**Hand-over after the visit: single-axis ball screw linear module, two strokes**

The customer builds assembly and test benches. His fitters lose days making their own slides, so he wants a ready axis in 250 and 700 mm stroke. He buys one of each as a set, 300 sets a year. He adds motor, coupling, drive, switches and guards.

**Work.** Lying flat, each carries 100 kg, pushes 2,700 N at the payload face and runs at 250 mm/s. The rolling parts should last 500 km at full push. Position within 0.1 mm in any 300 mm is enough. The hall is clean and dry, 15 to 35 °C.

**His motor.** An 80 mm square, 750 W servo: 2.4 N m rated, 7.2 N m peak, 3,000 rpm, 70 mm pilot, four M6 on a 90 mm circle. His clamp coupling has a 12 mm bore on our side and is up to 40 mm across and 66 mm long. It goes on the motor first and is tightened from above.

**His bed.** M6 threads in two rows 190 mm apart: ten a row at 100 mm for the long axis, and at 0, 160, 340 and 500 mm for the short one.

**His tooling plates.** M6 threads, six on 192 x 185 mm (three along the travel) and four on 120 x 100 mm.

**Room.** Payload face at most 100 mm above the bed, width 250 mm, length without motor 620 and 1,150 mm. No axis over 25 kg.

**When a switch fails.** The loaded carriage runs into the end at full speed and the motor stalls there. The axis must survive, and whatever wears must be changed with the axis on the bed. Greasing too.

**Cost.** €1,000 a set to make.

**Us.** A small machining shop that buys its rolling parts. We can't grind long parts, there is money for one simple tool, and one fitter assembles with hand tools, without scraping or shimming.

---

## What the servo and the load ask for

The push settles the lead. At 2.4 N m and 90 % efficiency, a 5 mm lead gives 2π x 2.4 x 0.9 / 0.005 = 2,710 N. A 10 mm lead gives half of that and fails. At 3,000 rpm the 5 mm lead runs at exactly 250 mm/s. The servo's 7.2 N m peak gives 8.1 kN, which every part in the thrust path must bear.

The guides have an easy life. The payload puts 981 / 4 = 245 N on each of four blocks. The push acts 48 mm above the screw, which adds 2,700 x 48 / 148 / 2 = 438 N. Low size 15 blocks are rated 7.8 kN, so nothing larger is needed.

## A trough with the carriage running over everything

An 80 mm motor needs its axis at least 40 mm above the bed. I put the screw at 41 mm. The rails stand on ribs at 45 mm, 160 mm apart, with the screw in the trough between them. Blocks 24 mm high and a 20 mm plate bring the payload face to 89 mm.

The alternative is a flat slab with the rails on separate bars. With a 14 mm slab the bars would be 31 mm high, and the fitter would have to set two more joints parallel. The ribs do this in one piece.

The plate could also stop short of the end supports, which could then be any height. On the short axis that needs 250 of stroke, 220 of plate and 14 at each end for overtravel and bumper squash: 498 mm between supports. With 96 mm of bracket, 18 mm of tail support and the 15 mm motor flange, the axis is 627 mm long, and 620 is allowed. A plate trimmed to 206 mm, close round the customer's holes, would just fit, but the axis would still be 58 mm longer than this one. So the plate passes over the bracket, and on the long axis over the tail support too. The bracket's body ends at 66 mm, the tail support at 63 mm and the plate's underside is at 69 mm. The bases are 540 and 990 mm long.

## One profile for both strokes

The base is extruded in 6063-T6. Its section is about 3,730 mm², so the long base weighs 9.9 kg. In steel it would weigh 29 kg and break the 25 kg limit alone. The one tool we can pay for is the extrusion die, and it serves both lengths, some 460 m a year.

The profile isn't straight enough to guide anything, so the rail seats are milled. Each rail lies against a 2 mm shoulder. Both shoulders are cut in one set-up, parallel within 0.02 mm, together with the dowel holes of the supports. The fitter clamps and tightens; he doesn't measure.

Counterbores in the 14 mm flanges take the customer's M6 screws. He reaches them by moving the carriage.

## A screw that doesn't whip at 700 mm

The long screw spans 0.88 m between its bearings. A 20 mm screw has a 17.2 mm root. Held firmly at one end and supported at the other, it whips at 15.4 / (2π x 0.88²) x 0.0172 / 4 x 5,120 = 70 Hz, or 4,180 rpm. With the usual factor of 0.8, 3,350 rpm is allowed. A 16 mm screw with the same balls comes to 2,570 rpm and fails.

A rolled C7 screw errs by about 0.05 mm in 300 mm. Cold, that is half of what the customer accepts, so the cost aim rules out a ground one unless the 0.1 mm must hold warm too.

## Holding the thrust at the motor end

If the motor end only supported the screw without holding its direction, whip would start at about 2,680 rpm. So this end gets two 40 degree angular contact bearings, 7202 B, back to back. The pair is rated about 15 kN along the axis: (15 / 2.7)³ million turns x 5 mm = 850 km. Its static rating, about 17 kN, is twice the peak.

A steel retainer clamps the outer rings with 10 kN. It stands 1 mm off the bracket and touches only the ring, so a pair slightly under width is clamped alike and needs no shim. A lock nut clamps the inner rings between two steel collars.

The tail bearing, a 6002, is free to slide in its bore. A screw 20 K warmer than the base grows 880 x 11.5e-6 x 20 = 0.2 mm, and this must go somewhere.

Bracket and tail support are milled from 6061-T6, as 600 a year of each don't pay for a casting tool. Two 6 mm dowels take the bracket's thrust into the base: 8,100 / 2 / 28.3 = 143 MPa in shear at peak.

## Room for the customer's coupling

The bracket is open above a pocket 75 mm long and 82 mm wide. The coupling comes in on the motor through a 52 mm throat and is clamped to the 12 mm screw end from above. Its top is at 61 mm, under the passing plate.

## A nut that finds its own line

If the nut housing were dowelled to the plate, every error across the axis would bend the screw. Instead a 6 mm key lies across the housing. It carries the thrust and lets the housing slide 0.3 mm each way until its screws are tightened. The height comes from machining alone, and the model's general tolerance, ±0.3 mm from pad to rail seat, could bend the screw: a closer one must be worked out.

## Running into the end

At full speed the payload and carriage hold 0.5 x 104 x 0.25² = 3 J. The turning screw holds about 5 J and the motor's rotor about as much again, so I allow 15 J.

The housing meets a polyurethane bumper at each end, 8 mm beyond the stroke; at the motor end the nut's flange strikes with it. Each bumper has 17 mm of cushion before a flat steel post. The post's foot is sunk 2.5 mm into the floor, so its edge takes the blow and the two M5 screws only hold it down. I estimate 3 mm of squash in a rated stall and 6 mm in an overrun with the motor off. A motor that drives on at peak adds 8,100 x 0.006 = 49 J over those 6 mm, so the customer must limit his drive to 2.5 N m, which he has yet to agree to. The 2,830 N that this leaves still adds 17 J over 6 mm. That makes 32 J in all, twice what the bumper is meant for, so it must be worked out again. The model that follows has neither the new bumper nor the C5 screw that the check below may call for, and the bumper holds up its release.

To change a bumper, take out the two screws beside the ball screw, lift post and bumper 3.5 mm, draw the front one clear of the retainer, slide them aside and lift them out.

## Bought parts, grease and cables

Rails, blocks, screw with nut, bearings, dowels, keys and screws are bought. The nut's nipple looks along the trough toward the motor. The long axis's blocks are greased from the plate's ends, the short one's through elbows from the sides. There are no cables or hoses; drive and switches are the customer's.

The warning label, 80 x 15 mm, sits on the carriage plate's 20 mm side edge. On the payload face it would stand 0.2 mm proud, and no tooling plate on either of the customer's patterns would lie flat.

## Order of assembly

1. Press the dowels into the base, screw down the master rail, then the second.
2. Slide on the blocks and fit posts and bumpers.
3. On the bench, build the bearing pair into the bracket, then join screw, nut, housing, bracket and tail support.
4. Lower this group onto the dowels and tighten it.
5. Screw on the plate, master side first. Tighten the housing from above with the carriage at the motor end, where the screw centres it.
6. Run from end to end, then press in the rail caps.

## Check against the brief

- **Payload 100 kg:** met with load and push centred on the plate, 0.7 kN on the worst block against 7.8 kN.
- **Push 2,700 N:** just missed at 2.4 N m; the drag is to be tested. The nut gives 2,710 N, and the drag of guides and seals comes off that, surely more than 10 N. May the servo give 2.5 N m while it pushes? That makes 2,830 N at the nut.
- **Speed 250 mm/s:** to be tested. Diameter times speed is 20 x 3,000 = 60,000, and some makers allow rolled screws only 50,000. On the long axis, 3,000 rpm also stands against 3,350 only if the bearing pair holds the screw's direction firmly. Before release the screw's maker must allow 60,000, and the whip be worked out with the pair's stiffness.
- **Life 500 km:** about 850 km for bearings and nut on catalogue ratings; to be tested.
- **Position 0.1 mm in 300:** to be tested cold, and missed with the screw 20 K warmer than the base: 0.05 + 300 x 11.5e-6 x 20 = 0.12 mm. Must it hold warm too? Then the screw has to be a dearer C5, with about 0.02 mm of error. That still comes to 0.02 + 0.07 = 0.09 mm, so the screw's warmth and the nut's play must be measured first.
- **Temperature:** to be tested. The tail bearing has room to slide, but the steel rails grow less than the aluminium base they are screwed to, by 990 x 12e-6 x 20 = 0.24 mm on the long axis. The bow and the pull on their screws must be worked out.
- **Height 100, width 250:** met, 89 and 220 mm.
- **Length 620 and 1,150:** met, 555 and 1,005 mm.
- **Mass 25 kg:** met by estimate, about 13 and 20 kg.
- **Motor, coupling, bed and tooling patterns:** met. The bracket has the 70 mm pilot and four M6 on 90 mm, and a 66 mm coupling ends 8 mm short of the motor's mounting face. The base's holes are in rows 190 mm apart at the bed's spacings, the plate's threads on 192 x 185 and 120 x 100 mm.
- **Overrun and stall:** not met until the bumper is worked out again; then to be tested with the motor driving on at its torque limit. Change the bumper after such a stop.
- **Service on the bed:** met for bumpers and grease. With motor and plate off, the screw lifts out with nut and bearings, and the blocks slide off the rails.
- **€1,000 a set:** not costed, which must be done before we release it. The shared profile, the rolled screw and the small guides serve it.

Some weak spots stay open. The trough is open, so the customer must guard the 3 mm gap between plate and bracket, and the 6 mm one over the long axis's tail support. The load can drive the screw backwards, so an upright axis would need a brake. The rails must be ordered with their holes within a 0.3 mm zone over the whole length, which the supplier has yet to confirm.

design.py (build123d, millimetres) builds the pieces and their assembly, and ends with product, the parts list, where each made piece names the folder of its shop programs. Its other words: bodies: what moves as one, the first standing still; joins: how the copies of a body hold; joints: a tree, each at 0 in the pose drawn; stops: copies that meet at the end of a range; couples: gears, screws, belts and cables; order: each copy with the way it comes from, and how far; show: about six seconds of the product at work; stands: false if it is held, hung or bolted down; mounted: what a wall, door or bench holds; carries: the load of its use; yearly: how many are made in a year; spec: the ratings, loads, sizes and flows of such a product; tools: tool points with their payload; unit: two parts of one bought reducer or screw; tolerances: datums, sizes and fits that matter, by piece. Part 1 of 2:

FILE: design.py
"""Ball screw module, in its 250 mm and its 700 mm stroke. Both are bare axes, sold without motor and coupling.

In a module, x runs from the motor end of the base to the tail, y = 0 is the screw's plane and z = 0 the underside.
"""
from collections import namedtuple
from functools import cache
from math import cos, radians, sin, sqrt, tan

from build123d import *


# Threads and screws
M2, M4, M5, M6, M15 = 2, 4, 5, 6, 15
PITCH = {M2: 0.4, M4: 0.7, M5: 0.8, M6: 1, M15: 1}
CLEARANCE = {M4: 4.5, M5: 5.5, M6: 6.6}
COUNTERBORE = {M4: 8, M5: 9.5, M6: 11}
CAP_HEAD = {M4: (7, 3), M5: (8.5, 4), M6: (10, 5)}  # ISO 4762: head diameter, key
DRILL_POINT = 118
MOUTH = 0.3  # chamfer of tapped and reamed holes
LEAD_IN = 0.5  # chamfer of bores and outer edges
SNUG = 0.04  # oversize of the wipers in their seats

# Dowels ISO 2338 m6 set bracket and tail support on the rails' centre line, and carry the thrust into the base
DOWEL_D, DOWEL_L = 6, 12
DOWEL_DEPTH, DOWEL_DRILL, DOWEL_DRILL_DEPTH = 6.5, 5.8, 7.2
DOWEL_PRESS, DOWEL_SLIP = 5.98, 6.03  # reamed: the base keeps the dowel, and the support lifts off

# A key DIN 6885 A lies across the nut's housing: it carries the thrust into the plate, and the housing slides along it onto the screw's line
KEY_W, KEY_L = 6, 40
Keyway = namedtuple("Keyway", "length width depth")
HOUSING_KEYWAY, PLATE_KEYWAY = Keyway(40.2, KEY_W, 3.5), Keyway(42, 6.03, 2.8)

# Base: one extrusion for every stroke
BASE_W, BASE_OVER_STROKE = 220, 290
FLANGE_T, FLANGE_EDGE_R = 14, 1.5
FLOOR_T = 10.5
RAIL_Y, SEAT_Z = 80, 45
RIB_W, ROOT_R = 18, 3
SHOULDER_H = 2  # each rail lies against a shoulder; both are cut in one set-up, parallel within 0.02. The master is at +y
PAD_Z, PAD_W, PAD_R, PAD_OVER = 10, 120, 12, 4  # milled pads under bracket and tail support
FOOT_Y, FOOT_BORE_DEPTH = 95, 6.5  # for ISO 4762 M6

# Linear guide, size 15 low series: rail EGR15U, block EGH15CA, class H (height within 0.03)
RAIL_W, RAIL_H, RAIL_PITCH, RAIL_SETBACK = 15, 12.5, 60, 2
RAIL_BORE_D, RAIL_BORE_DEPTH, CAP_D, CAP_T = 7.5, 5.3, 7.65, 1.1
RAIL_SCREW_L, RAIL_TAP_DEPTH = 16, 11
# The rails are ordered with every hole in a position zone of 0.3. The base's threads, drilled and tapped in the set-up
# that cuts its seats, have the rest of a screw's clearance as their zone
RAIL_TAP_POSITION = 0.2
RAIL_WAIST, RAIL_FOOT_H, RAIL_NECK, RAIL_CREST, RACE_R = 11.4, 3.4, (5.2, 7), (8.8, 10.6), 1.9
RAIL_TOP_W, GUIDE_PLAY = 11.6, 0.05
END_CAP_PLAY = 0.25  # a side: the end caps only turn the balls, and stay clear of the rail
BLOCK_W, BLOCK_L, BLOCK_TOP, BLOCK_BOTTOM = 34, 39.8, 24, 5.5
BLOCK_HOLES, BLOCK_TAP_DEPTH = 26, 6
END_CAP_T, END_SEAL_T, END_INSET = 6.5, 2, 0.4
WIPER_T, WIPER_W, WIPER_PEG_D, WIPER_PEG_L, WIPER_PEG_SPAN = 1, 9, 2, 2.5, 28
NIPPLE_Z, NIPPLE_FLATS, NIPPLE_THREAD_L = 18.5, 6, 6
SEAL_SCREW_Y, SEAL_SCREW_Z, SEAL_SCREW_L, SEAL_TAP_DEPTH = 13, 11, 12, 5
BLOCK_END = BLOCK_L / 2 + END_CAP_T + END_SEAL_T
WIPER_Y = BLOCK_W / 2 - END_INSET - WIPER_W / 2
RIB_OUT = RAIL_Y + RAIL_W / 2
RIB_IN = RIB_OUT - RIB_W
SHOULDER_Y = RAIL_Y - RAIL_W / 2

# Carriage plate
PLATE_L, PLATE_W, PLATE_T = 220, 220, 20
PLATE_Z = SEAT_Z + BLOCK_TOP
BLOCK_X = 74
BLOCK_SCREW_L, BLOCK_SCREW_SINK = 20, 5
HOUSING_SCREWS, HOUSING_SCREW_L, HOUSING_SCREW_SINK = (20, 52), 25, 7
PAYLOAD_OUTER, PAYLOAD_INNER, PAYLOAD_TAP_DEPTH = (192, 185), (120, 100), 12  # M6
STRIP_L, STRIP_W, STRIP_H = 190, 6, 2  # datum for the master rail's blocks
STRIP_Y = RAIL_Y - BLOCK_W / 2 - STRIP_W / 2
LABEL_L, LABEL_W, LABEL_T = 80, 15, 0.2  # on the plate's side edge, so that a tooling plate lies flat

# Ball screw 20 x 5 with its ends machined for 15 mm bearings
AXIS_Z = 41
SCREW_D, LEAD, GROOVE_R, GROOVE_PCD, GROOVE_RUN_OUT = 20, 5, 1.65, 20.5, 2
SHAFT_END_X, SEAT_D, SEAT_L = 36, 12, 23  # plain, for the buyer's clamp coupling, 40 x 66 at most
JOURNAL_D, LOCK_THREAD_L = M15, 17
TAIL_JOURNAL_L, CLIP_GROOVE_D, CLIP_GROOVE_W = 13, 14.3, 1.1  # DIN 471
CLIP_T, CLIP_D = 1, 18.6
TAIL_SOCKET, TAIL_SOCKET_DEPTH = 8, 8  # a hexagon key holds the screw while the lock nut is tightened

# Flanged ball nut SFI2005 and its housing
NUT_D, NUT_L, NUT_PLAY = 34, 40, 0.02  # its g6 body is the pilot, in the housing's H7 bore
NUT_FLANGE_D, NUT_FLANGE_T, NUT_FLATS = 57, 11, 40
NUT_PCD, NUT_HOLE_ANGLE, NUT_SCREW_L, NUT_SCREW_SINK, NUT_TAP_DEPTH = 45, 30, 16, 5.5, 12
NUT_BORE, NUT_WIPER_D, NUT_WIPER_T = 20.1, 27, 4
DEFLECTOR_D, DEFLECTOR_R, DEFLECTOR_H, CIRCUITS = 10, 12, 4, 4
NUT_NIPPLE_FLATS, NUT_NIPPLE_THREAD_L, NUT_PORT_DEPTH, NUT_PORT_SPOT, GREASE_WAY_D = 9, 5.5, 7, 0.5, 2
HOUSING_W, HOUSING_BOTTOM, HOUSING_BEVEL, HOUSING_TAP_DEPTH = 66, 15, 3, 14
STRIKER_PLAY = 0.2  # the housing's striker runs under the flange and ends flush with it; it clocks the nut by its flat
STRIKER_TOP = AXIS_Z - NUT_FLATS / 2 - STRIKER_PLAY

# Motor bracket; its face takes an 80 mm servo: pilot 70, four M6 on a 90 circle
BRACKET_W, BRACKET_L, BRACKET_TOP, MOTOR_FLANGE_T = 108, 96, 66, 15
FLANGE_GAP = 0.5  # the flange stays clear of the base's end and of the bed
MOTOR_FLANGE_H = 2 * (AXIS_Z - FLANGE_GAP)
PILOT_D, PILOT_DEPTH, THROAT_D, THROAT_DEPTH = 70, 6, 52, 25
MOTOR_PCD, MOTOR_TAP_DEPTH, MOTOR_DRILL_DEPTH = 90, 10, 12
POCKET_FRONT, POCKET_REAR, POCKET_W, POCKET_R, POCKET_BEVEL = 0, 75, 82, 11, 23  # open right through, and up to the flange
BRACKET_SCREW_X, SUPPORT_SCREW_Y = (14, 86), 45
SUPPORT_SCREW_L, SUPPORT_GRIP = 35, 26
BRACKET_DOWEL_Y, TAIL_DOWEL_Y = 47.5, 30

# Fixed bearing: two sealed 7202 B of 40 degrees, matched back to back with a light preload, between two collars
Bearing = namedtuple("Bearing", "d width inner_ring_d outer_ring_bore")
THRUST = Bearing(35, 11, 22.7, 30)
SHIELD_SINK, RING_GAP = 0.3, 0.1
BEARING_SHOULDER_T, PASSAGE_D = 3, 26  # the bracket's shoulder and the retainer touch the outer rings only
BEARING_X = POCKET_REAR + BEARING_SHOULDER_T
BEARING_PROUD = BEARING_X + 2 * THRUST.width - BRACKET_L  # pilots the retainer
COLLAR_D, COLLAR_BORE, COLLAR_L = 20, 15.02, 4
SHOULDER_X = BEARING_X + 2 * THRUST.width + COLLAR_L
RETAINER_W, RETAINER_H, RETAINER_T, RETAINER_R = 50, 44, 8, 4  # it stays below the bracket's upper edge
RETAINER_GAP = 1  # stays open: the retainer bears on the outer ring alone, and clamps a pair that is up to 0.5 under width
RETAINER_X = BRACKET_L + RETAINER_GAP
RETAINER_RECESS = BEARING_PROUD - RETAINER_GAP
RETAINER_SCREWS, RETAINER_SCREW_L, RETAINER_TAP_DEPTH = (40, 30), 20, 13

# Lock nut M15 x 1 with a square head, locked by a set screw on a brass pad
LOCK_L, LOCK_D, LOCK_HEAD_L, LOCK_HEAD_D, LOCK_FLATS, LOCK_FLATS_L = 15, 25, 5, 27, 22, 5.5
SET_SCREW_L, SET_SCREW_KEY, SET_SCREW_SOCKET, LOCK_PAD_D, LOCK_PAD_T = 4, 2, 1.5, 3.2, 1
SET_SCREW_AT = (LOCK_HEAD_L + LOCK_L) / 2
LOCK_X = BEARING_X - COLLAR_L - LOCK_L

# Tail support with a floating 6002
TAIL_T, TAIL_TOP, TAIL_TOP_W, TAIL_SHOULDER_Z = 18, 63, 64, 52
TAIL_BEARING, TAIL_BEARING_IN = Bearing(32, 9, 20.4, 27), 1

# Polyurethane bumpers on the trough's floor, with the post at the far end of each
BUMPER_L, BUMPER_W, BUMPER_H, BUMPER_R = 26, 30, 13, 2
BUMPER_CUSHION = 17  # from the struck face to the post
BUMPER_RELIEF_D, BUMPER_RELIEF_X, BUMPER_RELIEF_DEPTH = 12, 9.5, 2  # room for the bulge under the ball screw
BUMPER_GRIP = 0.3  # the slot is this much under the post
FRONT_STOP_X, OVERTRAVEL = 132, 8

# A flat steel post backs each bumper. Its foot is sunk in the floor, which takes the blow, and screwed down from above on both sides
# of the ball screw. Post and bumper lift out of the seat, slide aside and come up beside the screw, on the mounted axis
POST_W, POST_T, POST_H, POST_ROOT_R = 24, 7, 12.5, 1
POST_FOOT_L, POST_FOOT_W, POST_FOOT_T, POST_FOOT_R = 34, 56, 4.5, 5
POST_SEAT_DEPTH, POST_SEAT_PLAY = 2.5, 0.1
POST_SCREW_X, POST_SCREW_Y, POST_SCREW_L = 15, 22, 12
POST_X, POST_Z = BUMPER_CUSHION + POST_T / 2, FLOOR_T - POST_SEAT_DEPTH

# The two modules. carriage_x: the plate's centre as it stands; nut_shift: the housing's centre from the plate's;
# nipples_out: the blocks are greased from the plate's ends, or else through elbows from its sides
Module = namedtuple("Module", "name stroke place carriage_x nut_shift feet nipples_out")
SHORT = Module("Short", 250, Location(), 391, 20, (20, 180, 360, 520), False)
LONG = Module("Long", 700, Pos(-53, 265) * Rot(Z=-1), 443, 0, tuple(range(45, 946, 100)), True)
MODULES = (SHORT, LONG)

LOW = (Align.CENTER, Align.CENTER, Align.MIN)
HIGH = (Align.CENTER, Align.CENTER, Align.MAX)
ALONG_X = Location(Plane.YZ)  # turns a round part's z into the screw's direction
FLIPPED = Rot(X=180)


# Places that pieces share

def corners(a, b):
    return [(i * a / 2, j * b / 2) for i in (-1, 1) for j in (-1, 1)]


def base_length(m):
    return m.stroke + BASE_OVER_STROKE


def rail_holes(m):
    spans = (base_length(m) - RAIL_W) // RAIL_PITCH
    first = (base_length(m) - spans * RAIL_PITCH) / 2
    return [first + k * RAIL_PITCH for k in range(spans + 1)]


def rail_screws(m):
    return [(x, y) for y in (-RAIL_Y, RAIL_Y) for x in rail_holes(m)]


def foot_holes(m):
    return [(x, y) for y in (-FOOT_Y, FOOT_Y) for x in m.feet]


def tail_x(m):
    return base_length(m) - TAIL_T


def rear_stop_x(m):
    return FRONT_STOP_X + NUT_FLANGE_T + NUT_L + m.stroke + 2 * OVERTRAVEL


def nut_x(m):
    """The face between the nut's flange and its housing."""
    return m.carriage_x + m.nut_shift - NUT_L / 2


def stop_faces(m):
    """The middle of each bumper's struck face, with x pointing into the bumper."""
    return [Pos(FRONT_STOP_X, 0) * Rot(Z=180), Pos(rear_stop_x(m), 0)]


def at_stops(m, spots):
    return [tuple((face * Pos(*spot)).position)[:2] for face in stop_faces(m) for spot in spots]


def post_seats(m):
    return at_stops(m, [(POST_FOOT_L / 2, 0)])


def post_screws(m):
    return at_stops(m, POST_SCREWS)


POST_SCREWS = [(POST_SCREW_X, side * POST_SCREW_Y) for side in (-1, 1)]
BRACKET_SCREWS = [(x, y) for x in BRACKET_SCREW_X for y in (-SUPPORT_SCREW_Y, SUPPORT_SCREW_Y)]
TAIL_SCREWS = [(TAIL_T / 2, side * SUPPORT_SCREW_Y) for side in (-1, 1)]
BRACKET_DOWELS = [(BRACKET_L / 2, side * BRACKET_DOWEL_Y) for side in (-1, 1)]
TAIL_DOWELS = [(TAIL_T / 2, side * TAIL_DOWEL_Y) for side in (-1, 1)]
BLOCKS = corners(2 * BLOCK_X, 2 * RAIL_Y)
BLOCK_SCREWS = [(x + u, y + v) for x, y in BLOCKS for u, v in corners(BLOCK_HOLES, BLOCK_HOLES)]
PAYLOAD_HOLES = [(i * PAYLOAD_OUTER[0] / 2, j * PAYLOAD_OUTER[1] / 2) for j in (-1, 1) for i in (-1, 0, 1)] + corners(*PAYLOAD_INNER)
MOTOR_HOLES = corners(MOTOR_PCD / sqrt(2), MOTOR_PCD / sqrt(2))
NUT_HOLES = corners(NUT_PCD * cos(radians(NUT_HOLE_ANGLE)), NUT_PCD * sin(radians(NUT_HOLE_ANGLE)))


def support_screws(m):
    return BRACKET_SCREWS + [(tail_x(m) + x, y) for x, y in TAIL_SCREWS]


def support_dowels(m):
    return BRACKET_DOWELS + [(tail_x(m) + x, y) for x, y in TAIL_DOWELS]


def housing_screws(m):
    return [(m.nut_shift + x, y) for x, y in corners(*HOUSING_SCREWS)]


# Hole features, each from z = 0 downward

def point_length(d):
    return d / 2 / tan(radians(DRILL_POINT / 2))


def drill_depth(size, tap_depth):
    return tap_depth + 3 * PITCH[size]


def turned(*profile):
    """A solid of revolution about z from (radius, z) corners."""
    with BuildPart(mode=Mode.PRIVATE) as solid:
        with BuildSketch(Plane.XZ):
            Polygon(*profile, align=None)
        revolve(axis=Axis.Z)
    return solid.part


def blind_hole(d, depth, pilot, pilot_depth):
    """A tapped or reamed hole with its chamfer, and the drilled hole and point below it."""
    return turned((0, 0), (0, -pilot_depth - point_length(pilot)), (pilot / 2, -pilot_depth), (pilot / 2, -depth),
                  (d / 2, -depth), (d / 2, -MOUTH), (d / 2 + MOUTH, 0))


def tapped_hole(size, depth, drilled=None):
    return blind_hole(size, depth, size - PITCH[size], drilled or drill_depth(size, depth))


def dowel_hole(d):
    return blind_hole(d, DOWEL_DEPTH, DOWEL_DRILL, DOWEL_DRILL_DEPTH)


def keyway(size):
    with BuildPart(mode=Mode.PRIVATE) as slot:
        with BuildSketch():
            SlotOverall(size.length, size.width, rotation=90)
        extrude(amount=-size.depth)
    return slot.part


def stepped_bore(*steps):
    """Bores in line, as (diameter, depth, chamfer) from the widest on."""
    profile, top = [(0, 0)], 0
    for d, depth, lead_in in steps:
        profile += [(d / 2 + lead_in, -top)] * bool(lead_in) + [(d / 2, -top - lead_in), (d / 2, -depth)]
        top = depth
    return turned(*profile[::-1], (0, -top))


def screw_hole(size, sink, depth):
    return stepped_bore((COUNTERBORE[size], sink, MOUTH), (CLEARANCE[size], depth, 0))


def cut_holes(hole, plane, spots=((0, 0),)):
    with Locations(*[Location(plane) * Pos(*spot) for spot in spots]):
        add(hole, mode=Mode.SUBTRACT)


def top_at(z):
    return Plane.XY.offset(z)


def underside_at(z):
    """Holes go upward from here; y is mirrored, which the symmetric patterns don't mind."""
    return Plane((0, 0, z), x_dir=(1, 0, 0), z_dir=(0, 0, -1))


def end_at(x, way):
    """An end face that looks along way * x, with its origin on the screw's axis."""
    return Plane((x, 0, AXIS_Z), x_dir=(0, way, 0), z_dir=(way, 0, 0))


# Made pieces

def base_section(stock=0):
    """Corners (y, z, radius) of the extrusion, with stock on the underside."""
    top = SEAT_Z + SHOULDER_H
    half = [(BASE_W / 2, -stock, 0), (BASE_W / 2, FLANGE_T, FLANGE_EDGE_R), (RIB_OUT, FLANGE_T, ROOT_R),
            (RIB_OUT, top, 0), (RIB_IN, top, 0), (RIB_IN, FLOOR_T, ROOT_R)]
    return half + [(-y, z, r) for y, z, r in half[::-1]]


def make_base(m):
    length = base_length(m)
    with BuildPart() as base:
        with BuildSketch(Plane.YZ) as section:
            Polygon(*[(y, z) for y, z, _ in base_section()], align=None)
            for y, z, r in base_section():
                if r:
                    fillet(section.vertices().sort_by_distance((y, z, 0))[0], r)
        extrude(amount=length)
        # rail seats and their shoulders
        with BuildSketch(top_at(SEAT_Z)):
            for side in (-1, 1):
                with Locations((length / 2, side * (SHOULDER_Y + RIB_W / 2))):
                    Rectangle(length, RIB_W)
        extrude(amount=SHOULDER_H, mode=Mode.SUBTRACT)
        # pads, open to both ends
        with BuildSketch(top_at(PAD_Z)):
            RectangleRounded(2 * (BRACKET_L + PAD_OVER), PAD_W, PAD_R)
            with Locations((length, 0)):
                RectangleRounded(2 * (TAIL_T + PAD_OVER), PAD_W, PAD_R)
        extrude(amount=FLOOR_T - PAD_Z, mode=Mode.SUBTRACT)
        # seats of the bumper posts
        with BuildSketch(top_at(POST_Z)):
            with Locations(*post_seats(m)):
                RectangleRounded(POST_FOOT_L + 2 * POST_SEAT_PLAY, POST_FOOT_W + 2 * POST_SEAT_PLAY, POST_FOOT_R + POST_SEAT_PLAY)
        extrude(amount=POST_SEAT_DEPTH, mode=Mode.SUBTRACT)
        cut_holes(tapped_hole(M4, RAIL_TAP_DEPTH), top_at(SEAT_Z), rail_screws(m))
        cut_holes(stepped_bore((M6, PAD_Z, MOUTH)), top_at(PAD_Z), support_screws(m))
        cut_holes(dowel_hole(DOWEL_PRESS), top_at(PAD_Z), support_dowels(m))
        cut_holes(stepped_bore((M5, POST_Z, MOUTH)), top_at(POST_Z), post_screws(m))
        with Locations(*[(x, y, FLANGE_T) for x, y in foot_holes(m)]):
            CounterBoreHole(CLEARANCE[M6] / 2, COUNTERBORE[M6] / 2, FOOT_BORE_DEPTH, FLANGE_T)
    return base.part


def make_short_base():
    return make_base(SHORT)


def make_long_base():
    return make_base(LONG)


def make_plate(m):
    """The carriage plate, with its origin in the middle of its underside."""
    with BuildPart() as plate:
        Box(PLATE_L, PLATE_W, PLATE_T, align=LOW)
        chamfer(plate.edges().group_by(Axis.Z)[-1], LEAD_IN)
        with Locations((0, STRIP_Y)):
            Box(STRIP_L, STRIP_W, STRIP_H, align=HIGH)
        cut_holes(screw_hole(M4, BLOCK_SCREW_SINK, PLATE_T), top_at(PLATE_T), BLOCK_SCREWS)
        cut_holes(screw_hole(M6, HOUSING_SCREW_SINK, PLATE_T), top_at(PLATE_T), housing_screws(m))
        cut_holes(tapped_hole(M6, PAYLOAD_TAP_DEPTH), top_at(PLATE_T), PAYLOAD_HOLES)
        cut_holes(keyway(PLATE_KEYWAY), underside_at(0), [(m.nut_shift, 0)])
    return plate.part


def make_short_plate():
    return make_plate(SHORT)


def make_long_plate():
    return make_plate(LONG)


def pocket_corners():
    """Corners of the coupling pocket; the front ones are bevelled to clear the screws."""
    half = [(POCKET_REAR, POCKET_W / 2), (POCKET_FRONT + POCKET_BEVEL, POCKET_W / 2), (POCKET_FRONT, POCKET_W / 2 - POCKET_BEVEL)]
    return half + [(x, -y) for x, y in half[::-1]]


def make_motor_bracket():
    with BuildPart() as bracket:
        with Locations((BRACKET_L / 2, 0, PAD_Z)):
            Box(BRACKET_L, BRACKET_W, BRACKET_TOP - PAD_Z, align=LOW)
        with Locations((-MOTOR_FLANGE_T / 2, 0, AXIS_Z)):
            Box(MOTOR_FLANGE_T, BRACKET_W, MOTOR_FLANGE_H)
        with Locations((-FLANGE_GAP / 2, 0, 0)):
            Box(FLANGE_GAP, BRACKET_W, PAD_Z, align=LOW, mode=Mode.SUBTRACT)
        with BuildSketch(top_at(PAD_Z)) as pocket:
            Polygon(*pocket_corners(), align=None)
            fillet(pocket.vertices(), POCKET_R)
        extrude(amount=BRACKET_TOP - PAD_Z, mode=Mode.SUBTRACT)
        motor_face, rear_face = end_at(-MOTOR_FLANGE_T, -1), end_at(BRACKET_L, 1)
        cut_holes(stepped_bore((PILOT_D, PILOT_DEPTH, LEAD_IN), (THROAT_D, THROAT_DEPTH, LEAD_IN)), motor_face)
        cut_holes(tapped_hole(M6, MOTOR_TAP_DEPTH, MOTOR_DRILL_DEPTH), motor_face, MOTOR_HOLES)
        cut_holes(stepped_bore((THRUST.d, BRACKET_L - BEARING_X, LEAD_IN), (PASSAGE_D, BRACKET_L - POCKET_REAR, 0)), rear_face)
        cut_holes(tapped_hole(M5, RETAINER_TAP_DEPTH), rear_face, corners(*RETAINER_SCREWS))
        cut_holes(screw_hole(M6, BRACKET_TOP - PAD_Z - SUPPORT_GRIP, BRACKET_TOP - PAD_Z), top_at(BRACKET_TOP), BRACKET_SCREWS)
        cut_holes(dowel_hole(DOWEL_SLIP), underside_at(PAD_Z), BRACKET_DOWELS)
    return bracket.part


def make_tail_support():
    with BuildPart() as support:
        with BuildSketch(Plane.YZ):
            with Locations((0, PAD_Z)):
                Rectangle(BRACKET_W, TAIL_SHOULDER_Z - PAD_Z, align=(Align.CENTER, Align.MIN))
                Rectangle(TAIL_TOP_W, TAIL_TOP - PAD_Z, align=(Align.CENTER, Align.MIN))
        extrude(amount=TAIL_T)
        cut_holes(stepped_bore((TAIL_BEARING.d, TAIL_T, LEAD_IN)), end_at(0, -1))
        height = TAIL_SHOULDER_Z - PAD_Z
        cut_holes(screw_hole(M6, height - SUPPORT_GRIP, height), top_at(TAIL_SHOULDER_Z), TAIL_SCREWS)
        cut_holes(dowel_hole(DOWEL_SLIP), underside_at(PAD_Z), TAIL_DOWELS)
    return support.part


def make_nut_housing():
    """Its body is centred on x = 0, at its height in the module; the striker points to the motor."""
    with BuildPart() as housing:
        with Locations((0, 0, HOUSING_BOTTOM)):
            Box(NUT_L, HOUSING_W, PLATE_Z - HOUSING_BOTTOM, align=LOW)
        with Locations((-(NUT_L + NUT_FLANGE_T) / 2, 0, HOUSING_BOTTOM)):
            Box(NUT_FLANGE_T, HOUSING_W, STRIKER_TOP - HOUSING_BOTTOM, align=LOW)
        chamfer(housing.edges().filter_by(Axis.X).group_by(Axis.Z)[0], HOUSING_BEVEL)
        flange_face = end_at(-NUT_L / 2, -1)
        cut_holes(stepped_bore((NUT_D, NUT_L, LEAD_IN)), flange_face)
        cut_holes(tapped_hole(M5, NUT_TAP_DEPTH), flange_face, NUT_HOLES)
        cut_holes(tapped_hole(M6, HOUSING_TAP_DEPTH), top_at(PLATE_Z), corners(*HOUSING_SCREWS))
        cut_holes(keyway(HOUSING_KEYWAY), top_at(PLATE_Z))
    return housing.part


def make_bearing_retainer():
    """Its face toward the bracket is z = 0."""
    with BuildPart() as retainer:
        with BuildSketch():
            RectangleRounded(RETAINER_W, RETAINER_H, RETAINER_R)
            with GridLocations(*RETAINER_SCREWS, 2, 2):
                Circle(CLEARANCE[M5] / 2, mode=Mode.SUBTRACT)
        extrude(amount=RETAINER_T)
        cut_holes(stepped_bore((THRUST.d, RETAINER_RECESS, MOUTH), (PASSAGE_D, RETAINER_T, 0)), underside_at(0))
    return retainer.part


def make_collar():
    with BuildPart() as collar:
        Cylinder(COLLAR_D / 2, COLLAR_L, align=LOW)
        Hole(COLLAR_BORE / 2)
        chamfer(collar.edges().filter_by(GeomType.CIRCLE), MOUTH)
    return collar.part


def make_lock_nut():
    """The head's free face is z = 0; the set screw comes in along y."""
    with BuildPart() as nut:
        Cylinder(LOCK_HEAD_D / 2, LOCK_HEAD_L, align=LOW)
        Cylinder(LOCK_D / 2, LOCK_L, align=LOW)
        chamfer(nut.edges().group_by(Axis.Z)[-1], LEAD_IN)
        with BuildSketch():
            Circle(LOCK_HEAD_D)
            Rectangle(LOCK_FLATS, LOCK_FLATS, mode=Mode.SUBTRACT)
        extrude(amount=LOCK_FLATS_L, mode=Mode.SUBTRACT)
        cut_holes(stepped_bore((M15, LOCK_L, LEAD_IN)), top_at(LOCK_L))
        with BuildSketch(Plane.XZ):
            with Locations((0, SET_SCREW_AT)):
                Circle(M4 / 2)
        extrude(amount=-LOCK_D / 2, mode=Mode.SUBTRACT)
    return nut.part


def make_bumper():
    """Its struck face is x = 0. The slot's lead-in clears the post's root."""
    with BuildPart() as bumper:
        with BuildSketch():
            with Locations((BUMPER_L / 2, 0)):
                RectangleRounded(BUMPER_L, BUMPER_W, BUMPER_R)
            with Locations((POST_X, 0)):
                SlotOverall(POST_W - BUMPER_GRIP, POST_T - BUMPER_GRIP, rotation=90, mode=Mode.SUBTRACT)
        extrude(amount=BUMPER_H)
        chamfer(bumper.faces().sort_by(Axis.Z)[0].inner_wires()[0].edges(), POST_ROOT_R)
        with Locations((BUMPER_RELIEF_X, 0, BUMPER_H)):
            Hole(BUMPER_RELIEF_D / 2, BUMPER_RELIEF_DEPTH)
    return bumper.part


def make_bumper_post():
    """The bumper's struck face is x = 0, the foot's underside z = 0."""
    with BuildPart() as post:
        with BuildSketch():
            with Locations((POST_FOOT_L / 2, 0)):
                RectangleRounded(POST_FOOT_L, POST_FOOT_W, POST_FOOT_R)
        extrude(amount=POST_FOOT_T)
        chamfer(post.edges().group_by(Axis.Z)[0], MOUTH)
        with BuildSketch(top_at(POST_FOOT_T)):
            with Locations((POST_X, 0)):
                SlotOverall(POST_W, POST_T, rotation=90)
        extrude(amount=POST_H)
        fillet(post.faces().filter_by(Axis.Z).sort_by(Axis.Z)[1].inner_wires()[0].edges(), POST_ROOT_R)
        chamfer(post.edges().group_by(Axis.Z)[-1], LEAD_IN)
        with Locations(*POST_SCREWS):
            Hole(CLEARANCE[M5] / 2)
    return post.part


# Bought: linear guide, with z = 0 at the rail's seat. Its ball circuits are left out

def rail_section(play=0):
    with BuildSketch(mode=Mode.PRIVATE) as section:
        side, waist, top = RAIL_W / 2 + play, RAIL_WAIST / 2 + play, RAIL_H + play
        with BuildLine():
            Polyline((0, 0), (side, 0), (side, RAIL_FOOT_H + play), (waist, RAIL_NECK[0] + play), (waist, RAIL_NECK[1] - play))
            RadiusArc((waist, RAIL_NECK[1] - play), (side, RAIL_CREST[0] - play), RACE_R)
            Line((side, RAIL_CREST[0] - play), (side, RAIL_CREST[1] + play))
            RadiusArc((side, RAIL_CREST[1] + play), (RAIL_TOP_W / 2 + play, top), RACE_R)
            Line((RAIL_TOP_W / 2 + play, top), (0, top))
            mirror(about=Plane.YZ)
        make_face()
    return section.sketch


def make_rail(m):
    with BuildPart() as rail:
        with BuildSketch(Plane.YZ.offset(RAIL_SETBACK)):
            add(rail_section())
        extrude(amount=base_length(m) - 2 * RAIL_SETBACK)
        with Locations(*[(x, 0, RAIL_H) for x in rail_holes(m)]):
            CounterBoreHole(CLEARANCE[M4] / 2, RAIL_BORE_D / 2, RAIL_BORE_DEPTH, RAIL_H)
    return rail.part


def make_rail_cap():
    with BuildPart() as cap:
        Cylinder(CAP_D / 2, CAP_T, align=HIGH)
    return cap.part


def saddle(inset, play):
    """The section of a block or of one of its end pieces, astride the rail."""
    with BuildSketch(mode=Mode.PRIVATE) as section:
        with Locations((0, BLOCK_BOTTOM)):
            Rectangle(BLOCK_W - 2 * inset, BLOCK_TOP - BLOCK_BOTTOM - inset, align=(Align.CENTER, Align.MIN))
        chamfer(section.vertices().group_by(Axis.Y)[-1], LEAD_IN + inset)
        add(rail_section(play), mode=Mode.SUBTRACT)
    return section.sketch


def make_guide_block():
    with BuildPart() as block:
        with BuildSketch(Plane.YZ):
            add(saddle(0, GUIDE_PLAY))
        extrude(amount=BLOCK_L / 2, both=True)
        with Locations(*[(x, y, BLOCK_TOP) for x, y in corners(BLOCK_HOLES, BLOCK_HOLES)]):
            Hole(M4 / 2, BLOCK_TAP_DEPTH)
        with Locations(*[(x, y, BLOCK_BOTTOM) for x, y in corners(WIPER_PEG_SPAN, 2 * WIPER_Y)]):
            Hole(WIPER_PEG_D / 2, WIPER_PEG_L)
        with Locations(*[Pos(x, y, SEAL_SCREW_Z) * ALONG_X for x, y in corners(BLOCK_L, 2 * SEAL_SCREW_Y)]):
            Hole(M2 / 2, SEAL_TAP_DEPTH)
    return block.part


def block_end_piece(start, thickness, play):
    with BuildPart() as piece:
        with BuildSketch(Plane.YZ.offset(start)):
            add(saddle(END_INSET, play))
            with Locations((0, NIPPLE_Z)):
                Circle(M4 / 2, mode=Mode.SUBTRACT)
            with Locations((-SEAL_SCREW_Y, SEAL_SCREW_Z), (SEAL_SCREW_Y, SEAL_SCREW_Z)):
                Circle(M2 / 2, mode=Mode.SUBTRACT)
        extrude(amount=thickness)
    return piece.part


def make_block_end_cap():
    return block_end_piece(BLOCK_L / 2, END_CAP_T, END_CAP_PLAY)


def make_block_end_seal():
    return block_end_piece(BLOCK_L / 2 + END_CAP_T, END_SEAL_T, GUIDE_PLAY)


def make_block_wiper():
    with BuildPart() as wiper:
        with Locations((0, WIPER_Y, BLOCK_BOTTOM)):
            Box(2 * BLOCK_END, WIPER_W, WIPER_T, align=HIGH)
            with GridLocations(WIPER_PEG_SPAN, 0, 2, 1):
                Cylinder((WIPER_PEG_D + SNUG) / 2, WIPER_PEG_L, align=LOW)
    return wiper.part


def make_grease_nipple(thread, thread_length, flats):
    """Hexagon, neck and ball head, in proportion to the hexagon."""
    with BuildPart() as nipple:
        with BuildSketch():
            RegularPolygon(flats / 2, 6, major_radius=False)
        extrude(amount=flats / 3)
        Cylinder(thread / 2, thread_length, align=HIGH)
        Cylinder(flats / 4, flats * 2 / 3, align=LOW)
        with Locations((0, 0, flats * 2 / 3)):
            Sphere(flats * 0.3)
    return nipple.part


def make_elbow_nipple(thread, thread_length, flats):
    """A square body with its neck and ball head along x, in proportion to the square."""
    with BuildPart() as nipple:
        Box(flats, flats, flats * 1.4, align=LOW)
        Cylinder(thread / 2, thread_length, align=HIGH)
        with Locations(Pos(0, 0, flats) * ALONG_X):
            Cylinder(flats / 4, flats * 1.2, align=LOW)
            with Locations((0, 0, flats * 1.2)):
                Sphere(flats * 0.36)
    return nipple.part


def make_pan_screw(d, length):
    """The small slotted screws and plugs of a guide block."""
    with BuildPart() as screw:
        Cylinder(d * 0.85, d * 0.4, align=LOW)
        fillet(screw.edges().sort_by(Axis.Z)[-1], d * 0.2)
        Cylinder(d / 2, length, align=HIGH)
        with Locations((0, 0, d * 0.2)):
            Box(2 * d, d * 0.2, d, align=LOW, mode=Mode.SUBTRACT)
    return screw.part


# Bought: ball screw and bearings, about z.
# The nut's balls and track are left out, and a bearing's balls and shields are one band in its outer ring

@cache
def groove_turn():
    with BuildPart(mode=Mode.PRIVATE) as turn:
        with BuildLine() as path:
            Helix(LEAD, LEAD, GROOVE_PCD / 2)
        with BuildSketch(Plane.XZ):
            with Locations((GROOVE_PCD / 2, 0)):
                Circle(GROOVE_R)
        sweep(path=path.line, is_frenet=True)
    return turn.part


def make_ball_screw(m):
    """z is the module's x."""
    tail, lock = tail_x(m) + TAIL_BEARING_IN, SHAFT_END_X + SEAT_L
    clip, end = tail + TAIL_BEARING.width, tail + TAIL_JOURNAL_L
    seat, journal = SEAT_D / 2, JOURNAL_D / 2
    with BuildPart() as screw:
        with Locations((0, 0, SHOULDER_X)):
            Cylinder(SCREW_D / 2, tail - SHOULDER_X, align=LOW, rotation=(0, 0, 90))
        with Locations(*[(0, 0, z) for z in range(SHOULDER_X - LEAD - GROOVE_RUN_OUT, tail + GROOVE_RUN_OUT, LEAD)]):
            add(groove_turn(), mode=Mode.SUBTRACT)
        add(turned((0, SHAFT_END_X), (seat - LEAD_IN, SHAFT_END_X), (seat, SHAFT_END_X + LEAD_IN), (seat, lock),
                   (journal - LEAD_IN, lock), (journal, lock + LEAD_IN), (journal, SHOULDER_X), (0, SHOULDER_X)))
        add(turned((0, tail), (journal, tail), (journal, clip), (CLIP_GROOVE_D / 2, clip), (CLIP_GROOVE_D / 2, clip + CLIP_GROOVE_W),
                   (journal, clip + CLIP_GROOVE_W), (journal, end - LEAD_IN), (journal - LEAD_IN, end), (0, end)))
        with BuildSketch(top_at(end)):
            RegularPolygon(TAIL_SOCKET / 2, 6, major_radius=False)
        extrude(amount=-TAIL_SOCKET_DEPTH, mode=Mode.SUBTRACT)
    return screw.part


def deflector_places():
    """One ball return for each circuit, a quarter turn and a lead and a quarter apart."""
    step = LEAD * (1 + 1 / CIRCUITS)
    return [Pos(0, 0, NUT_L / 2 + (k - (CIRCUITS - 1) / 2) * step) * Rot(Z=k * 360 / CIRCUITS) * Pos(DEFLECTOR_R, 0, 0) * Rot(Y=90)
            for k in range(CIRCUITS)]


NUT_NIPPLE = Pos(NUT_PORT_SPOT - NUT_FLANGE_D / 2, 0, -NUT_FLANGE_T / 2) * Rot(Y=-90)


def make_ball_nut():
    """The flange's face on the housing is z = 0."""
    with BuildPart() as nut:
        with BuildSketch():
            Circle(NUT_FLANGE_D / 2)
            Rectangle(2 * NUT_FLANGE_D, NUT_FLATS, mode=Mode.INTERSECT)
        extrude(amount=-NUT_FLANGE_T)
        Cylinder((NUT_D - NUT_PLAY) / 2, NUT_L, align=LOW)
        chamfer(nut.edges().group_by(Axis.Z)[-1], LEAD_IN)
        Hole(NUT_BORE / 2)
        with Locations((0, 0, -NUT_FLANGE_T), (0, 0, NUT_L)):
            Hole(NUT_WIPER_D / 2, NUT_WIPER_T)
        cut_holes(screw_hole(M5, NUT_SCREW_SINK, NUT_FLANGE_T), underside_at(-NUT_FLANGE_T), NUT_HOLES)
        with Locations(*deflector_places()):
            Cylinder(DEFLECTOR_D / 2, NUT_D / 2, align=LOW, mode=Mode.SUBTRACT)
        with Locations(NUT_NIPPLE):
            Box(NUT_FLANGE_T, NUT_FLANGE_D, NUT_PORT_SPOT, align=LOW, mode=Mode.SUBTRACT)
            Hole(M6 / 2, NUT_PORT_DEPTH)
            Hole(GREASE_WAY_D / 2, NUT_FLANGE_D / 2)
    return nut.part


def make_ring(bore, outside, width):
    with BuildPart() as ring:
        Cylinder(outside / 2, width, align=LOW)
        Hole(bore / 2)
    return ring.part


def make_disc(d, thickness):
    with BuildPart() as disc:
        Cylinder(d / 2, thickness, align=LOW)
    return disc.part


def make_inner_ring(bearing):
    return make_ring(JOURNAL_D, bearing.inner_ring_d, bearing.width)


def make_outer_ring(bearing):
    with BuildPart() as ring:
        Cylinder(bearing.d / 2, bearing.width, align=LOW)
        chamfer(ring.edges().filter_by(GeomType.CIRCLE), MOUTH)
        Hole(bearing.inner_ring_d / 2 + RING_GAP / 2)
        with Locations((0, 0, 0), (0, 0, bearing.width)):
            Hole(bearing.outer_ring_bore / 2, SHIELD_SINK)
    return ring.part


def make_circlip():
    lug, gap = 3.6, 2
    with BuildPart() as clip:
        with BuildSketch():
            Circle(CLIP_D / 2)
            with Locations((0, JOURNAL_D / 2)):
                RectangleRounded(2 * lug + gap, 2 * lug, 1)
            Circle(CLIP_GROOVE_D / 2, mode=Mode.SUBTRACT)
            Rectangle(gap, CLIP_D, align=(Align.CENTER, Align.MIN), mode=Mode.SUBTRACT)
            with Locations(*[(side * (gap + lug) / 2, (JOURNAL_D + lug) / 2) for side in (-1, 1)]):
                Circle(1.7 / 2, mode=Mode.SUBTRACT)
        extrude(amount=CLIP_T)
    return clip.part


# Bought: fasteners and label

def make_cap_screw(d, length):
    head, key = CAP_HEAD[d]
    with BuildPart() as screw:
        Cylinder(head / 2, d, align=LOW)
        Cylinder(d / 2, length, align=HIGH)
        chamfer(screw.edges().sort_by(Axis.Z)[-1], d / 12)
        chamfer(screw.edges().sort_by(Axis.Z)[0], 0.6 * PITCH[d])
        with BuildSketch(top_at(d)):
            RegularPolygon(key / 2, 6, major_radius=False)
        extrude(amount=-0.55 * d, mode=Mode.SUBTRACT)
    return screw.part


def make_key():
    with BuildPart() as key:
        with BuildSketch():
            SlotOverall(KEY_L, KEY_W, rotation=90)
        extrude(amount=KEY_W)
        chamfer(key.faces().filter_by(Axis.Z).edges(), MOUTH)
    return key.part


def make_set_screw():
    with BuildPart() as screw:
        Cylinder(M4 / 2, SET_SCREW_L, align=HIGH)
        chamfer(screw.edges().sort_by(Axis.Z)[0], 0.6 * PITCH[M4])
        with BuildSketch():
            RegularPolygon(SET_SCREW_KEY / 2, 6, major_radius=False)
        extrude(amount=-SET_SCREW_SOCKET, mode=Mode.SUBTRACT)
    return screw.part


def make_dowel():
    with BuildPart() as dowel:
        Cylinder(DOWEL_D / 2, DOWEL_L, align=LOW)
        chamfer(dowel.edges().filter_by(GeomType.CIRCLE), DOWEL_D / 10)
    return dowel.part


def make_label():
    with BuildPart() as label:
        Box(LABEL_L, LABEL_W, LABEL_T, align=LOW)
    return label.part


# Where every copy sits in a module

def on_axis(x):
    return Pos(x, 0, AXIS_Z) * ALONG_X


def frame_spots(m):
    tail = tail_x(m)
    return {
        f"{m.name} base": [Location()],
        f"{m.name} rail": [Pos(0, y, SEAT_Z) for y in (-RAIL_Y, RAIL_Y)],
        "Rail screw": [Pos(x, y, SEAT_Z + RAIL_H - RAIL_BORE_DEPTH) for x, y in rail_screws(m)],
        "Rail cap": [Pos(x, y, SEAT_Z + RAIL_H) for x, y in rail_screws(m)],
        "Support dowel": [Pos(x, y, PAD_Z - DOWEL_L / 2) for x, y in support_dowels(m)],
        "Bumper": [face * Pos(0, 0, POST_Z + POST_FOOT_T) for face in stop_faces(m)],
        "Bumper post": [face * Pos(0, 0, POST_Z) for face in stop_faces(m)],
        "Post screw": [Pos(x, y, POST_Z + POST_FOOT_T) for x, y in post_screws(m)],
        "Motor bracket": [Location()],
        "Tail support": [Pos(tail, 0, 0)],
        "Support screw": [Pos(x, y, PAD_Z + SUPPORT_GRIP) for x, y in support_screws(m)],
        "Thrust bearing outer ring": [on_axis(BEARING_X + k * THRUST.width) for k in (0, 1)],
        "Bearing retainer": [on_axis(RETAINER_X)],
        "Retainer screw": [on_axis(RETAINER_X + RETAINER_T) * Pos(*spot) for spot in corners(*RETAINER_SCREWS)],
        "Tail bearing outer ring": [on_axis(tail + TAIL_BEARING_IN)],
    }


def screw_spots(m):
    tail = tail_x(m) + TAIL_BEARING_IN
    return {
        f"{m.name} ball screw": [on_axis(0)],
        "Collar": [on_axis(BEARING_X - COLLAR_L), on_axis(SHOULDER_X - COLLAR_L)],
        "Thrust bearing inner ring": [on_axis(BEARING_X + k * THRUST.width) for k in (0, 1)],
        "Lock nut": [on_axis(LOCK_X)],
        "Lock pad": [Pos(LOCK_X + SET_SCREW_AT, 0, AXIS_Z + JOURNAL_D / 2)],
        "Set screw": [Pos(LOCK_X + SET_SCREW_AT, 0, AXIS_Z + JOURNAL_D / 2 + LOCK_PAD_T + SET_SCREW_L)],
        "Tail bearing inner ring": [on_axis(tail)],
        "Circlip": [on_axis(tail + TAIL_BEARING.width)],
    }


def block_nipple(m):
    return "Block nipple" if m.nipples_out else "Block elbow nipple"


def carriage_spots(m):
    plate, nut = Pos(m.carriage_x, 0, PLATE_Z), on_axis(nut_x(m))
    # a block's nipple is at its own +x end
    blocks = [Pos(m.carriage_x + x, y, SEAT_Z) * Rot(Z=0 if (x > 0) == m.nipples_out else 180) for x, y in BLOCKS]
    halves = [block * Rot(Z=turn) for block in blocks for turn in (0, 180)]
    port = Pos(BLOCK_END, 0, NIPPLE_Z) * ALONG_X
    return {
        f"{m.name} plate": [plate],
        "Label": [plate * Pos(0, -PLATE_W / 2, PLATE_T / 2) * Rot(X=90)],
        "Block screw": [plate * Pos(x, y, PLATE_T - BLOCK_SCREW_SINK) for x, y in BLOCK_SCREWS],
        "Housing screw": [plate * Pos(x, y, PLATE_T - HOUSING_SCREW_SINK) for x, y in housing_screws(m)],
        "Housing key": [plate * Pos(m.nut_shift, 0, -HOUSING_KEYWAY.depth)],
        "Nut housing": [Pos(m.carriage_x + m.nut_shift, 0, 0)],
        "Ball nut": [nut],
        "Nut wiper": [nut * Pos(0, 0, z) for z in (-NUT_FLANGE_T, NUT_L - NUT_WIPER_T)],
        "Ball deflector": [nut * place for place in deflector_places()],
        "Nut nipple": [nut * NUT_NIPPLE * Rot(Z=180)],  # it looks along the trough toward the motor, where a grease gun reaches it
        "Nut screw": [nut * Pos(u, v, NUT_SCREW_SINK - NUT_FLANGE_T) * FLIPPED for u, v in NUT_HOLES],
        "Guide block": blocks,
        "Block end cap": halves,
        "Block end seal": halves,
        "Block wiper": halves,
        "Block seal screw": [half * Pos(BLOCK_END, side * SEAL_SCREW_Y, SEAL_SCREW_Z) * ALONG_X for half in halves for side in (-1, 1)],
        block_nipple(m): [block * port * Rot(Z=180 if x * y > 0 else 0) for block, (x, y) in zip(blocks, BLOCKS)],
        "Block plug": [block * Rot(Z=180) * port for block in blocks],
    }


SPOTS = {m.name: frame_spots(m) | screw_spots(m) | carriage_spots(m) for m in MODULES}


def places(piece):
    return [m.place * spot for m in MODULES for spot in SPOTS[m.name].get(piece, [])]


def copies(m, *pieces):
    """The names of a module's copies of these pieces; the short module's are numbered first."""
    names = []
    for piece in pieces:
        before = len(SPOTS[SHORT.name].get(piece, [])) if m is LONG else 0
        names += [f"{piece}-{before + k + 1}" for k in range(len(SPOTS[m.name][piece]))]
    return names


def one(m, piece):
    return copies(m, piece)[0]


def placed(piece, part):
    return [place * part for place in places(piece)]

if __name__ == "__main__":
    assembly = Compound(children=[
        SHORT.place * make_short_base(),  # Short base-1
        LONG.place * make_long_base(),  # Long base-1
        *placed("Short rail", make_rail(SHORT)),  # Short rail
        *placed("Long rail", make_rail(LONG)),  # Long rail
        *placed("Rail screw", make_cap_screw(M4, RAIL_SCREW_L)),  # Rail screw
        *placed("Rail cap", make_rail_cap()),  # Rail cap
        *placed("Support dowel", make_dowel()),  # Support dowel
        *placed("Bumper", make_bumper()),  # Bumper
        *placed("Bumper post", make_bumper_post()),  # Bumper post
        *placed("Post screw", make_cap_screw(M5, POST_SCREW_L)),  # Post screw
        *placed("Motor bracket", make_motor_bracket()),  # Motor bracket
        *placed("Tail support", make_tail_support()),  # Tail support
        *placed("Support screw", make_cap_screw(M6, SUPPORT_SCREW_L)),  # Support screw
        *placed("Thrust bearing outer ring", make_outer_ring(THRUST)),  # Thrust bearing outer ring
        *placed("Thrust bearing inner ring", make_inner_ring(THRUST)),  # Thrust bearing inner ring
        *placed("Bearing retainer", make_bearing_retainer()),  # Bearing retainer
        *placed("Retainer screw", make_cap_screw(M5, RETAINER_SCREW_L)),  # Retainer screw
        *placed("Tail bearing outer ring", make_outer_ring(TAIL_BEARING)),  # Tail bearing outer ring
        *placed("Tail bearing inner ring", make_inner_ring(TAIL_BEARING)),  # Tail bearing inner ring
        *placed("Short ball screw", make_ball_screw(SHORT)),  # Short ball screw
        *placed("Long ball screw", make_ball_screw(LONG)),  # Long ball screw
        *placed("Collar", make_collar()),  # Collar
        *placed("Lock nut", make_lock_nut()),  # Lock nut
        *placed("Lock pad", make_disc(LOCK_PAD_D, LOCK_PAD_T)),  # Lock pad
        *placed("Set screw", make_set_screw()),  # Set screw
        *placed("Circlip", make_circlip()),  # Circlip
        *placed("Short plate", make_short_plate()),  # Short plate
        *placed("Long plate", make_long_plate()),  # Long plate
        *placed("Label", make_label()),  # Label
        *placed("Block screw", make_cap_screw(M4, BLOCK_SCREW_L)),  # Block screw
        *placed("Housing screw", make_cap_screw(M6, HOUSING_SCREW_L)),  # Housing screw
        *placed("Housing key", make_key()),  # Housing key
        *placed("Nut housing", make_nut_housing()),  # Nut housing
        *placed("Ball nut", make_ball_nut()),  # Ball nut
        *placed("Nut wiper", make_ring(NUT_BORE, NUT_WIPER_D + SNUG, NUT_WIPER_T)),  # Nut wiper
        *placed("Ball deflector", make_disc(DEFLECTOR_D, DEFLECTOR_H)),  # Ball deflector
        *placed("Nut nipple", make_elbow_nipple(M6, NUT_NIPPLE_THREAD_L, NUT_NIPPLE_FLATS)),  # Nut nipple
        *placed("Nut screw", make_cap_screw(M5, NUT_SCREW_L)),  # Nut screw
        *placed("Guide block", make_guide_block()),  # Guide block
        *placed("Block end cap", make_block_end_cap()),  # Block end cap
        *placed("Block end seal", make_block_end_seal()),  # Block end seal
        *placed("Block wiper", make_block_wiper()),  # Block wiper
        *placed("Block seal screw", make_pan_screw(M2, SEAL_SCREW_L)),  # Block seal screw
        *placed("Block nipple", make_grease_nipple(M4, NIPPLE_THREAD_L, NIPPLE_FLATS)),  # Block nipple
        *placed("Block elbow nipple", make_elbow_nipple(M4, NIPPLE_THREAD_L, NIPPLE_FLATS)),  # Block elbow nipple
        *placed("Block plug", make_pan_screw(M4, NIPPLE_THREAD_L)),  # Block plug
    ])


# The product

UP, DOWN, TAILWARD, MOTORWARD = (0, 0, 1), (0, 0, -1), (1, 0, 0), (-1, 0, 0)
BLOCK_PARTS = ("Guide block", "Block end cap", "Block end seal", "Block wiper", "Block seal screw", "Block plug")
NUT_PARTS = ("Ball nut", "Nut wiper", "Ball deflector", "Nut nipple")
# The payload is for a module that lies flat. The thrust is that of a 750 W servo's 2.4 N m; its 7.2 N m peak gives 8.1 kN.
# Along its axis the 7202 B pair is rated about 15 kN dynamic, as the nut is (850 km at full thrust), and 17 kN static.
# Either bumper gives about 3 mm under the thrust, and with the motor off stops an overrun at 250 mm/s (15 J) in 6 mm with under 6 kN.
# A motor that drives on at its limit of 2.5 N m makes that 32 J, for which the bumper must be worked out again.
PAYLOAD_KG, THRUST_N = 100, 2700


def point(m, x, y, z):
    return list((m.place * Pos(x, y, z)).position)


def way(m, direction):
    return list(Vector(point(m, *direction)) - m.place.position)


def slide(m):
    return f"{m.name.lower()} carriage"


def spindle(m):
    return f"{m.name.lower()} screw"


def travel(m):
    """From bumper to bumper, measured from where the carriage stands."""
    return [FRONT_STOP_X - (nut_x(m) - NUT_FLANGE_T), rear_stop_x(m) - (nut_x(m) + NUT_L)]


def stroke_end(m, end):
    return travel(m)[end] + (-OVERTRAVEL if end else OVERTRAVEL)


def joins(m):
    rails, caps = copies(m, f"{m.name} rail"), copies(m, "Rail cap")
    return [
        *[[bumper, post, "press"] for bumper, post in zip(copies(m, "Bumper"), copies(m, "Bumper post"))],
        *[[pin, one(m, f"{m.name} base"), "press"] for pin in copies(m, "Support dowel")],
        *[[cap, rails[k // len(rail_holes(m))], "press"] for k, cap in enumerate(caps)],
        *[[wiper, copies(m, "Guide block")[k // 2], "press"] for k, wiper in enumerate(copies(m, "Block wiper"))],
        *[[wiper, one(m, "Ball nut"), "press"] for wiper in copies(m, "Nut wiper")],
        [one(m, "Label"), one(m, f"{m.name} plate"), "glue"],
    ]


def order(m):
    """Every screw gets medium threadlocker and its full torque at its own step; none is left snug for later."""

    def put(names, direction=UP, distance=40):
        return {"put": names, "from": way(m, direction), "travel": distance}

    def every(*pieces):
        return copies(m, *pieces)

    def block(k):
        parts = [every(piece) for piece in (*BLOCK_PARTS, block_nipple(m))]
        return [name for names in parts for name in names[k * len(names) // len(BLOCKS):(k + 1) * len(names) // len(BLOCKS)]]

    def halves(piece):
        names = every(piece)
        return names[:len(names) // 2], names[len(names) // 2:]

    length, collars = base_length(m), every("Collar")
    bearings = [list(rings) for rings in zip(every("Thrust bearing outer ring"), every("Thrust bearing inner ring"))]
    bracket, drive, *stops = (f"{m.name.lower()} {group}" for group in ("bracket", "drive", "front stop", "rear stop"))
    (second_rail, master_rail), (second_screws, master_screws) = halves(f"{m.name} rail"), halves("Rail screw")
    second_blocks, master_blocks = ([name for name, (_, y) in zip(every("Block screw"), BLOCK_SCREWS) if y * side > 0] for side in (-1, 1))
    covered = [cap for cap, (x, _) in zip(every("Rail cap"), rail_screws(m)) if abs(x - m.carriage_x) < (PLATE_L + CAP_D) / 2]
    to_motor_end = dict.fromkeys(every(*carriage_spots(m)), way(m, (stroke_end(m, 0), 0, 0)))
    return [
        put(every(f"{m.name} base")),
        put(every("Support dowel")),
        # each rail is drawn against its shoulder by a clamp beside the screw that is being tightened
        put(master_rail),
        put(master_screws),
        put(second_rail),
        put(second_screws),
        *[put(block(k), TAILWARD, length - m.carriage_x + PLATE_L / 2) for k in range(len(BLOCKS))],
        *[step for stop, post, bumper in zip(stops, every("Bumper post"), every("Bumper")) for step in (
            {"group": stop, "steps": [{"put": [post]}, put([bumper])]}, put([f"@{stop}"]))],
        put(every("Post screw")),
        {"group": bracket, "steps": [
            {"put": every("Motor bracket")},
            *[put(rings, TAILWARD) for rings in bearings],
            put(every("Bearing retainer"), TAILWARD),
            put(every("Retainer screw"), TAILWARD)]},  # crosswise to 2.5 N m: 10 kN on the outer rings
        {"group": drive, "steps": [
            {"put": every(f"{m.name} ball screw", *NUT_PARTS)},
            put(every("Nut housing"), TAILWARD, length - nut_x(m)),
            put(every("Nut screw"), MOTORWARD),  # 4.8 N m, with the nut run to the drive end, where a 100 mm bit reaches past the journal
            put(every("Housing key")),
            put(collars[1:], MOTORWARD, SHOULDER_X),
            put([f"@{bracket}"], MOTORWARD, SHOULDER_X),
            put(collars[:1], MOTORWARD, SHOULDER_X),
            put(every("Lock nut"), MOTORWARD, SHOULDER_X),  # 30 N m, by a deep socket through the motor's bore: 11 kN on the inner rings
            put(every("Lock pad")),
            put(every("Set screw")),
            put(every("Tail bearing outer ring", "Tail bearing inner ring"), TAILWARD),
            put(every("Circlip"), TAILWARD),
            put(every("Tail support"), TAILWARD)]},
        put([f"@{drive}"], UP, 100),
        put(every("Support screw"), UP, 80),
        put(every(f"{m.name} plate")),
        put(master_blocks),  # with the plate's strip pressed against these blocks
        put(second_blocks),
        put(every("Housing screw")),  # from above, with the carriage at the motor end, where the screw centres the housing along its key
        # the caps go in last, once the carriage has run from end to end with even drag
        put([cap for cap in every("Rail cap") if cap not in covered]),
        put(covered) | {"aside": to_motor_end},
        put(every("Label"), (0, -1, 0), 20),
    ]


def base_tolerances(m):
    threads = [{"at": [x, y, SEAT_Z - RAIL_TAP_DEPTH / 2], "position": RAIL_TAP_POSITION} for x, y in rail_screws(m)]
    return {"general": "ISO 2768-mK", "features": threads}


def made(folder, material, finish):
    return {"folder": folder, "material": material, "finish": finish}


def bought(name, material, finish, **more):
    return {"bought": name, "material": material, "finish": finish, **more}


def thread(male, d, start, end):
    return {"male": male, "d": d, "pitch": PITCH[d], "from": list(start), "to": list(end)}


def shank(d, length):
    return [thread(True, d, (0, 0, 0), (0, 0, -length))]


def cap_screw(d, length, finish):
    return {"bought": f"ISO4762 M{d}x{length}", "finish": finish}


RAIL = "linear guide rail EGR15U, class H, cut to length"
BLOCK = "linear guide block EGH15CA, class H"
BALL_SCREW = "rolled ball screw 20 x 5 C7 with flanged nut SFI2005 and machined ends"
THRUST_BEARING = "angular contact ball bearing 7202 B-2RS 15x35x11, 40 degrees, sealed, matched pair DB"
BLACK, GREY, GROUND = "#29282a anodised aluminium", "#5e5e64 anodised aluminium", "#d6d6da steel"
LOCK_THREAD = thread(True, M15, (0, 0, SHAFT_END_X + SEAT_L), (0, 0, SHAFT_END_X + SEAT_L + LOCK_THREAD_L))
BLOCK_THREADS = [
    *[thread(False, M4, (x, y, BLOCK_TOP), (x, y, BLOCK_TOP - BLOCK_TAP_DEPTH)) for x, y in corners(BLOCK_HOLES, BLOCK_HOLES)],
    *[thread(False, M2, (i * BLOCK_L / 2, y, SEAL_SCREW_Z), (i * (BLOCK_L / 2 - SEAL_TAP_DEPTH), y, SEAL_SCREW_Z))
      for i, y in corners(2, 2 * SEAL_SCREW_Y)]]
PORT_THREAD = thread(False, M4, (BLOCK_L / 2 + END_CAP_T, 0, NIPPLE_Z), (BLOCK_L / 2, 0, NIPPLE_Z))
NUT_PORT_THREAD = thread(False, M6, NUT_NIPPLE.position, (NUT_NIPPLE * Pos(0, 0, -NUT_PORT_DEPTH)).position)

# Electrics: none. Motor, coupling, drive, limit switches and stop circuit belong to the buyer's machine, so there are no drives or cables.
# The module is open: that machine guards the gap between plate and supports, and brakes the screw if it stands upright.
product = {
    "name": "Single-axis ball screw module, 250 and 700 mm stroke",
    "yearly": 300,
    "pieces": {
        "Short base": made("short_base", "aluminium 6063-T6", BLACK),
        "Long base": made("long_base", "aluminium 6063-T6", BLACK),
        "Short plate": made("short_plate", "aluminium 6061-T6", GREY),
        "Long plate": made("long_plate", "aluminium 6061-T6", GREY),
        "Motor bracket": made("motor_bracket", "aluminium 6061-T6", BLACK),
        "Tail support": made("tail_support", "aluminium 6061-T6", BLACK),
        "Nut housing": made("nut_housing", "aluminium 6061-T6", BLACK),
        "Bearing retainer": made("bearing_retainer", "alloy steel 42CrMo4", "blackened steel"),
        "Collar": made("collar", "steel C45", "blackened steel"),
        "Lock nut": made("lock_nut", "steel C45", "#5c5240 blackened steel"),
        "Bumper": made("bumper", "TPU", "#e0a526 plastic"),  # cast polyurethane of 95 Shore A
        "Bumper post": made("bumper_post", "alloy steel 42CrMo4", "blackened steel"),
        "Short rail": bought(RAIL, "steel", GROUND),
        "Long rail": bought(RAIL, "steel", GROUND),
        "Rail cap": bought("rail hole cap C4", "acetal (POM)", "#2fb56a plastic"),
        "Guide block": bought(BLOCK, "steel", "steel", threads=BLOCK_THREADS),
        "Block end cap": bought(BLOCK, "acetal (POM)", "#1c7a48 plastic", threads=[PORT_THREAD]),
        "Block end seal": bought(BLOCK, "rubber NBR", "#c8281e plastic"),
        "Block wiper": bought(BLOCK, "rubber NBR", "#c8281e plastic"),
        "Block seal screw": bought(BLOCK, "steel", "blackened steel", threads=shank(M2, SEAL_SCREW_L)),
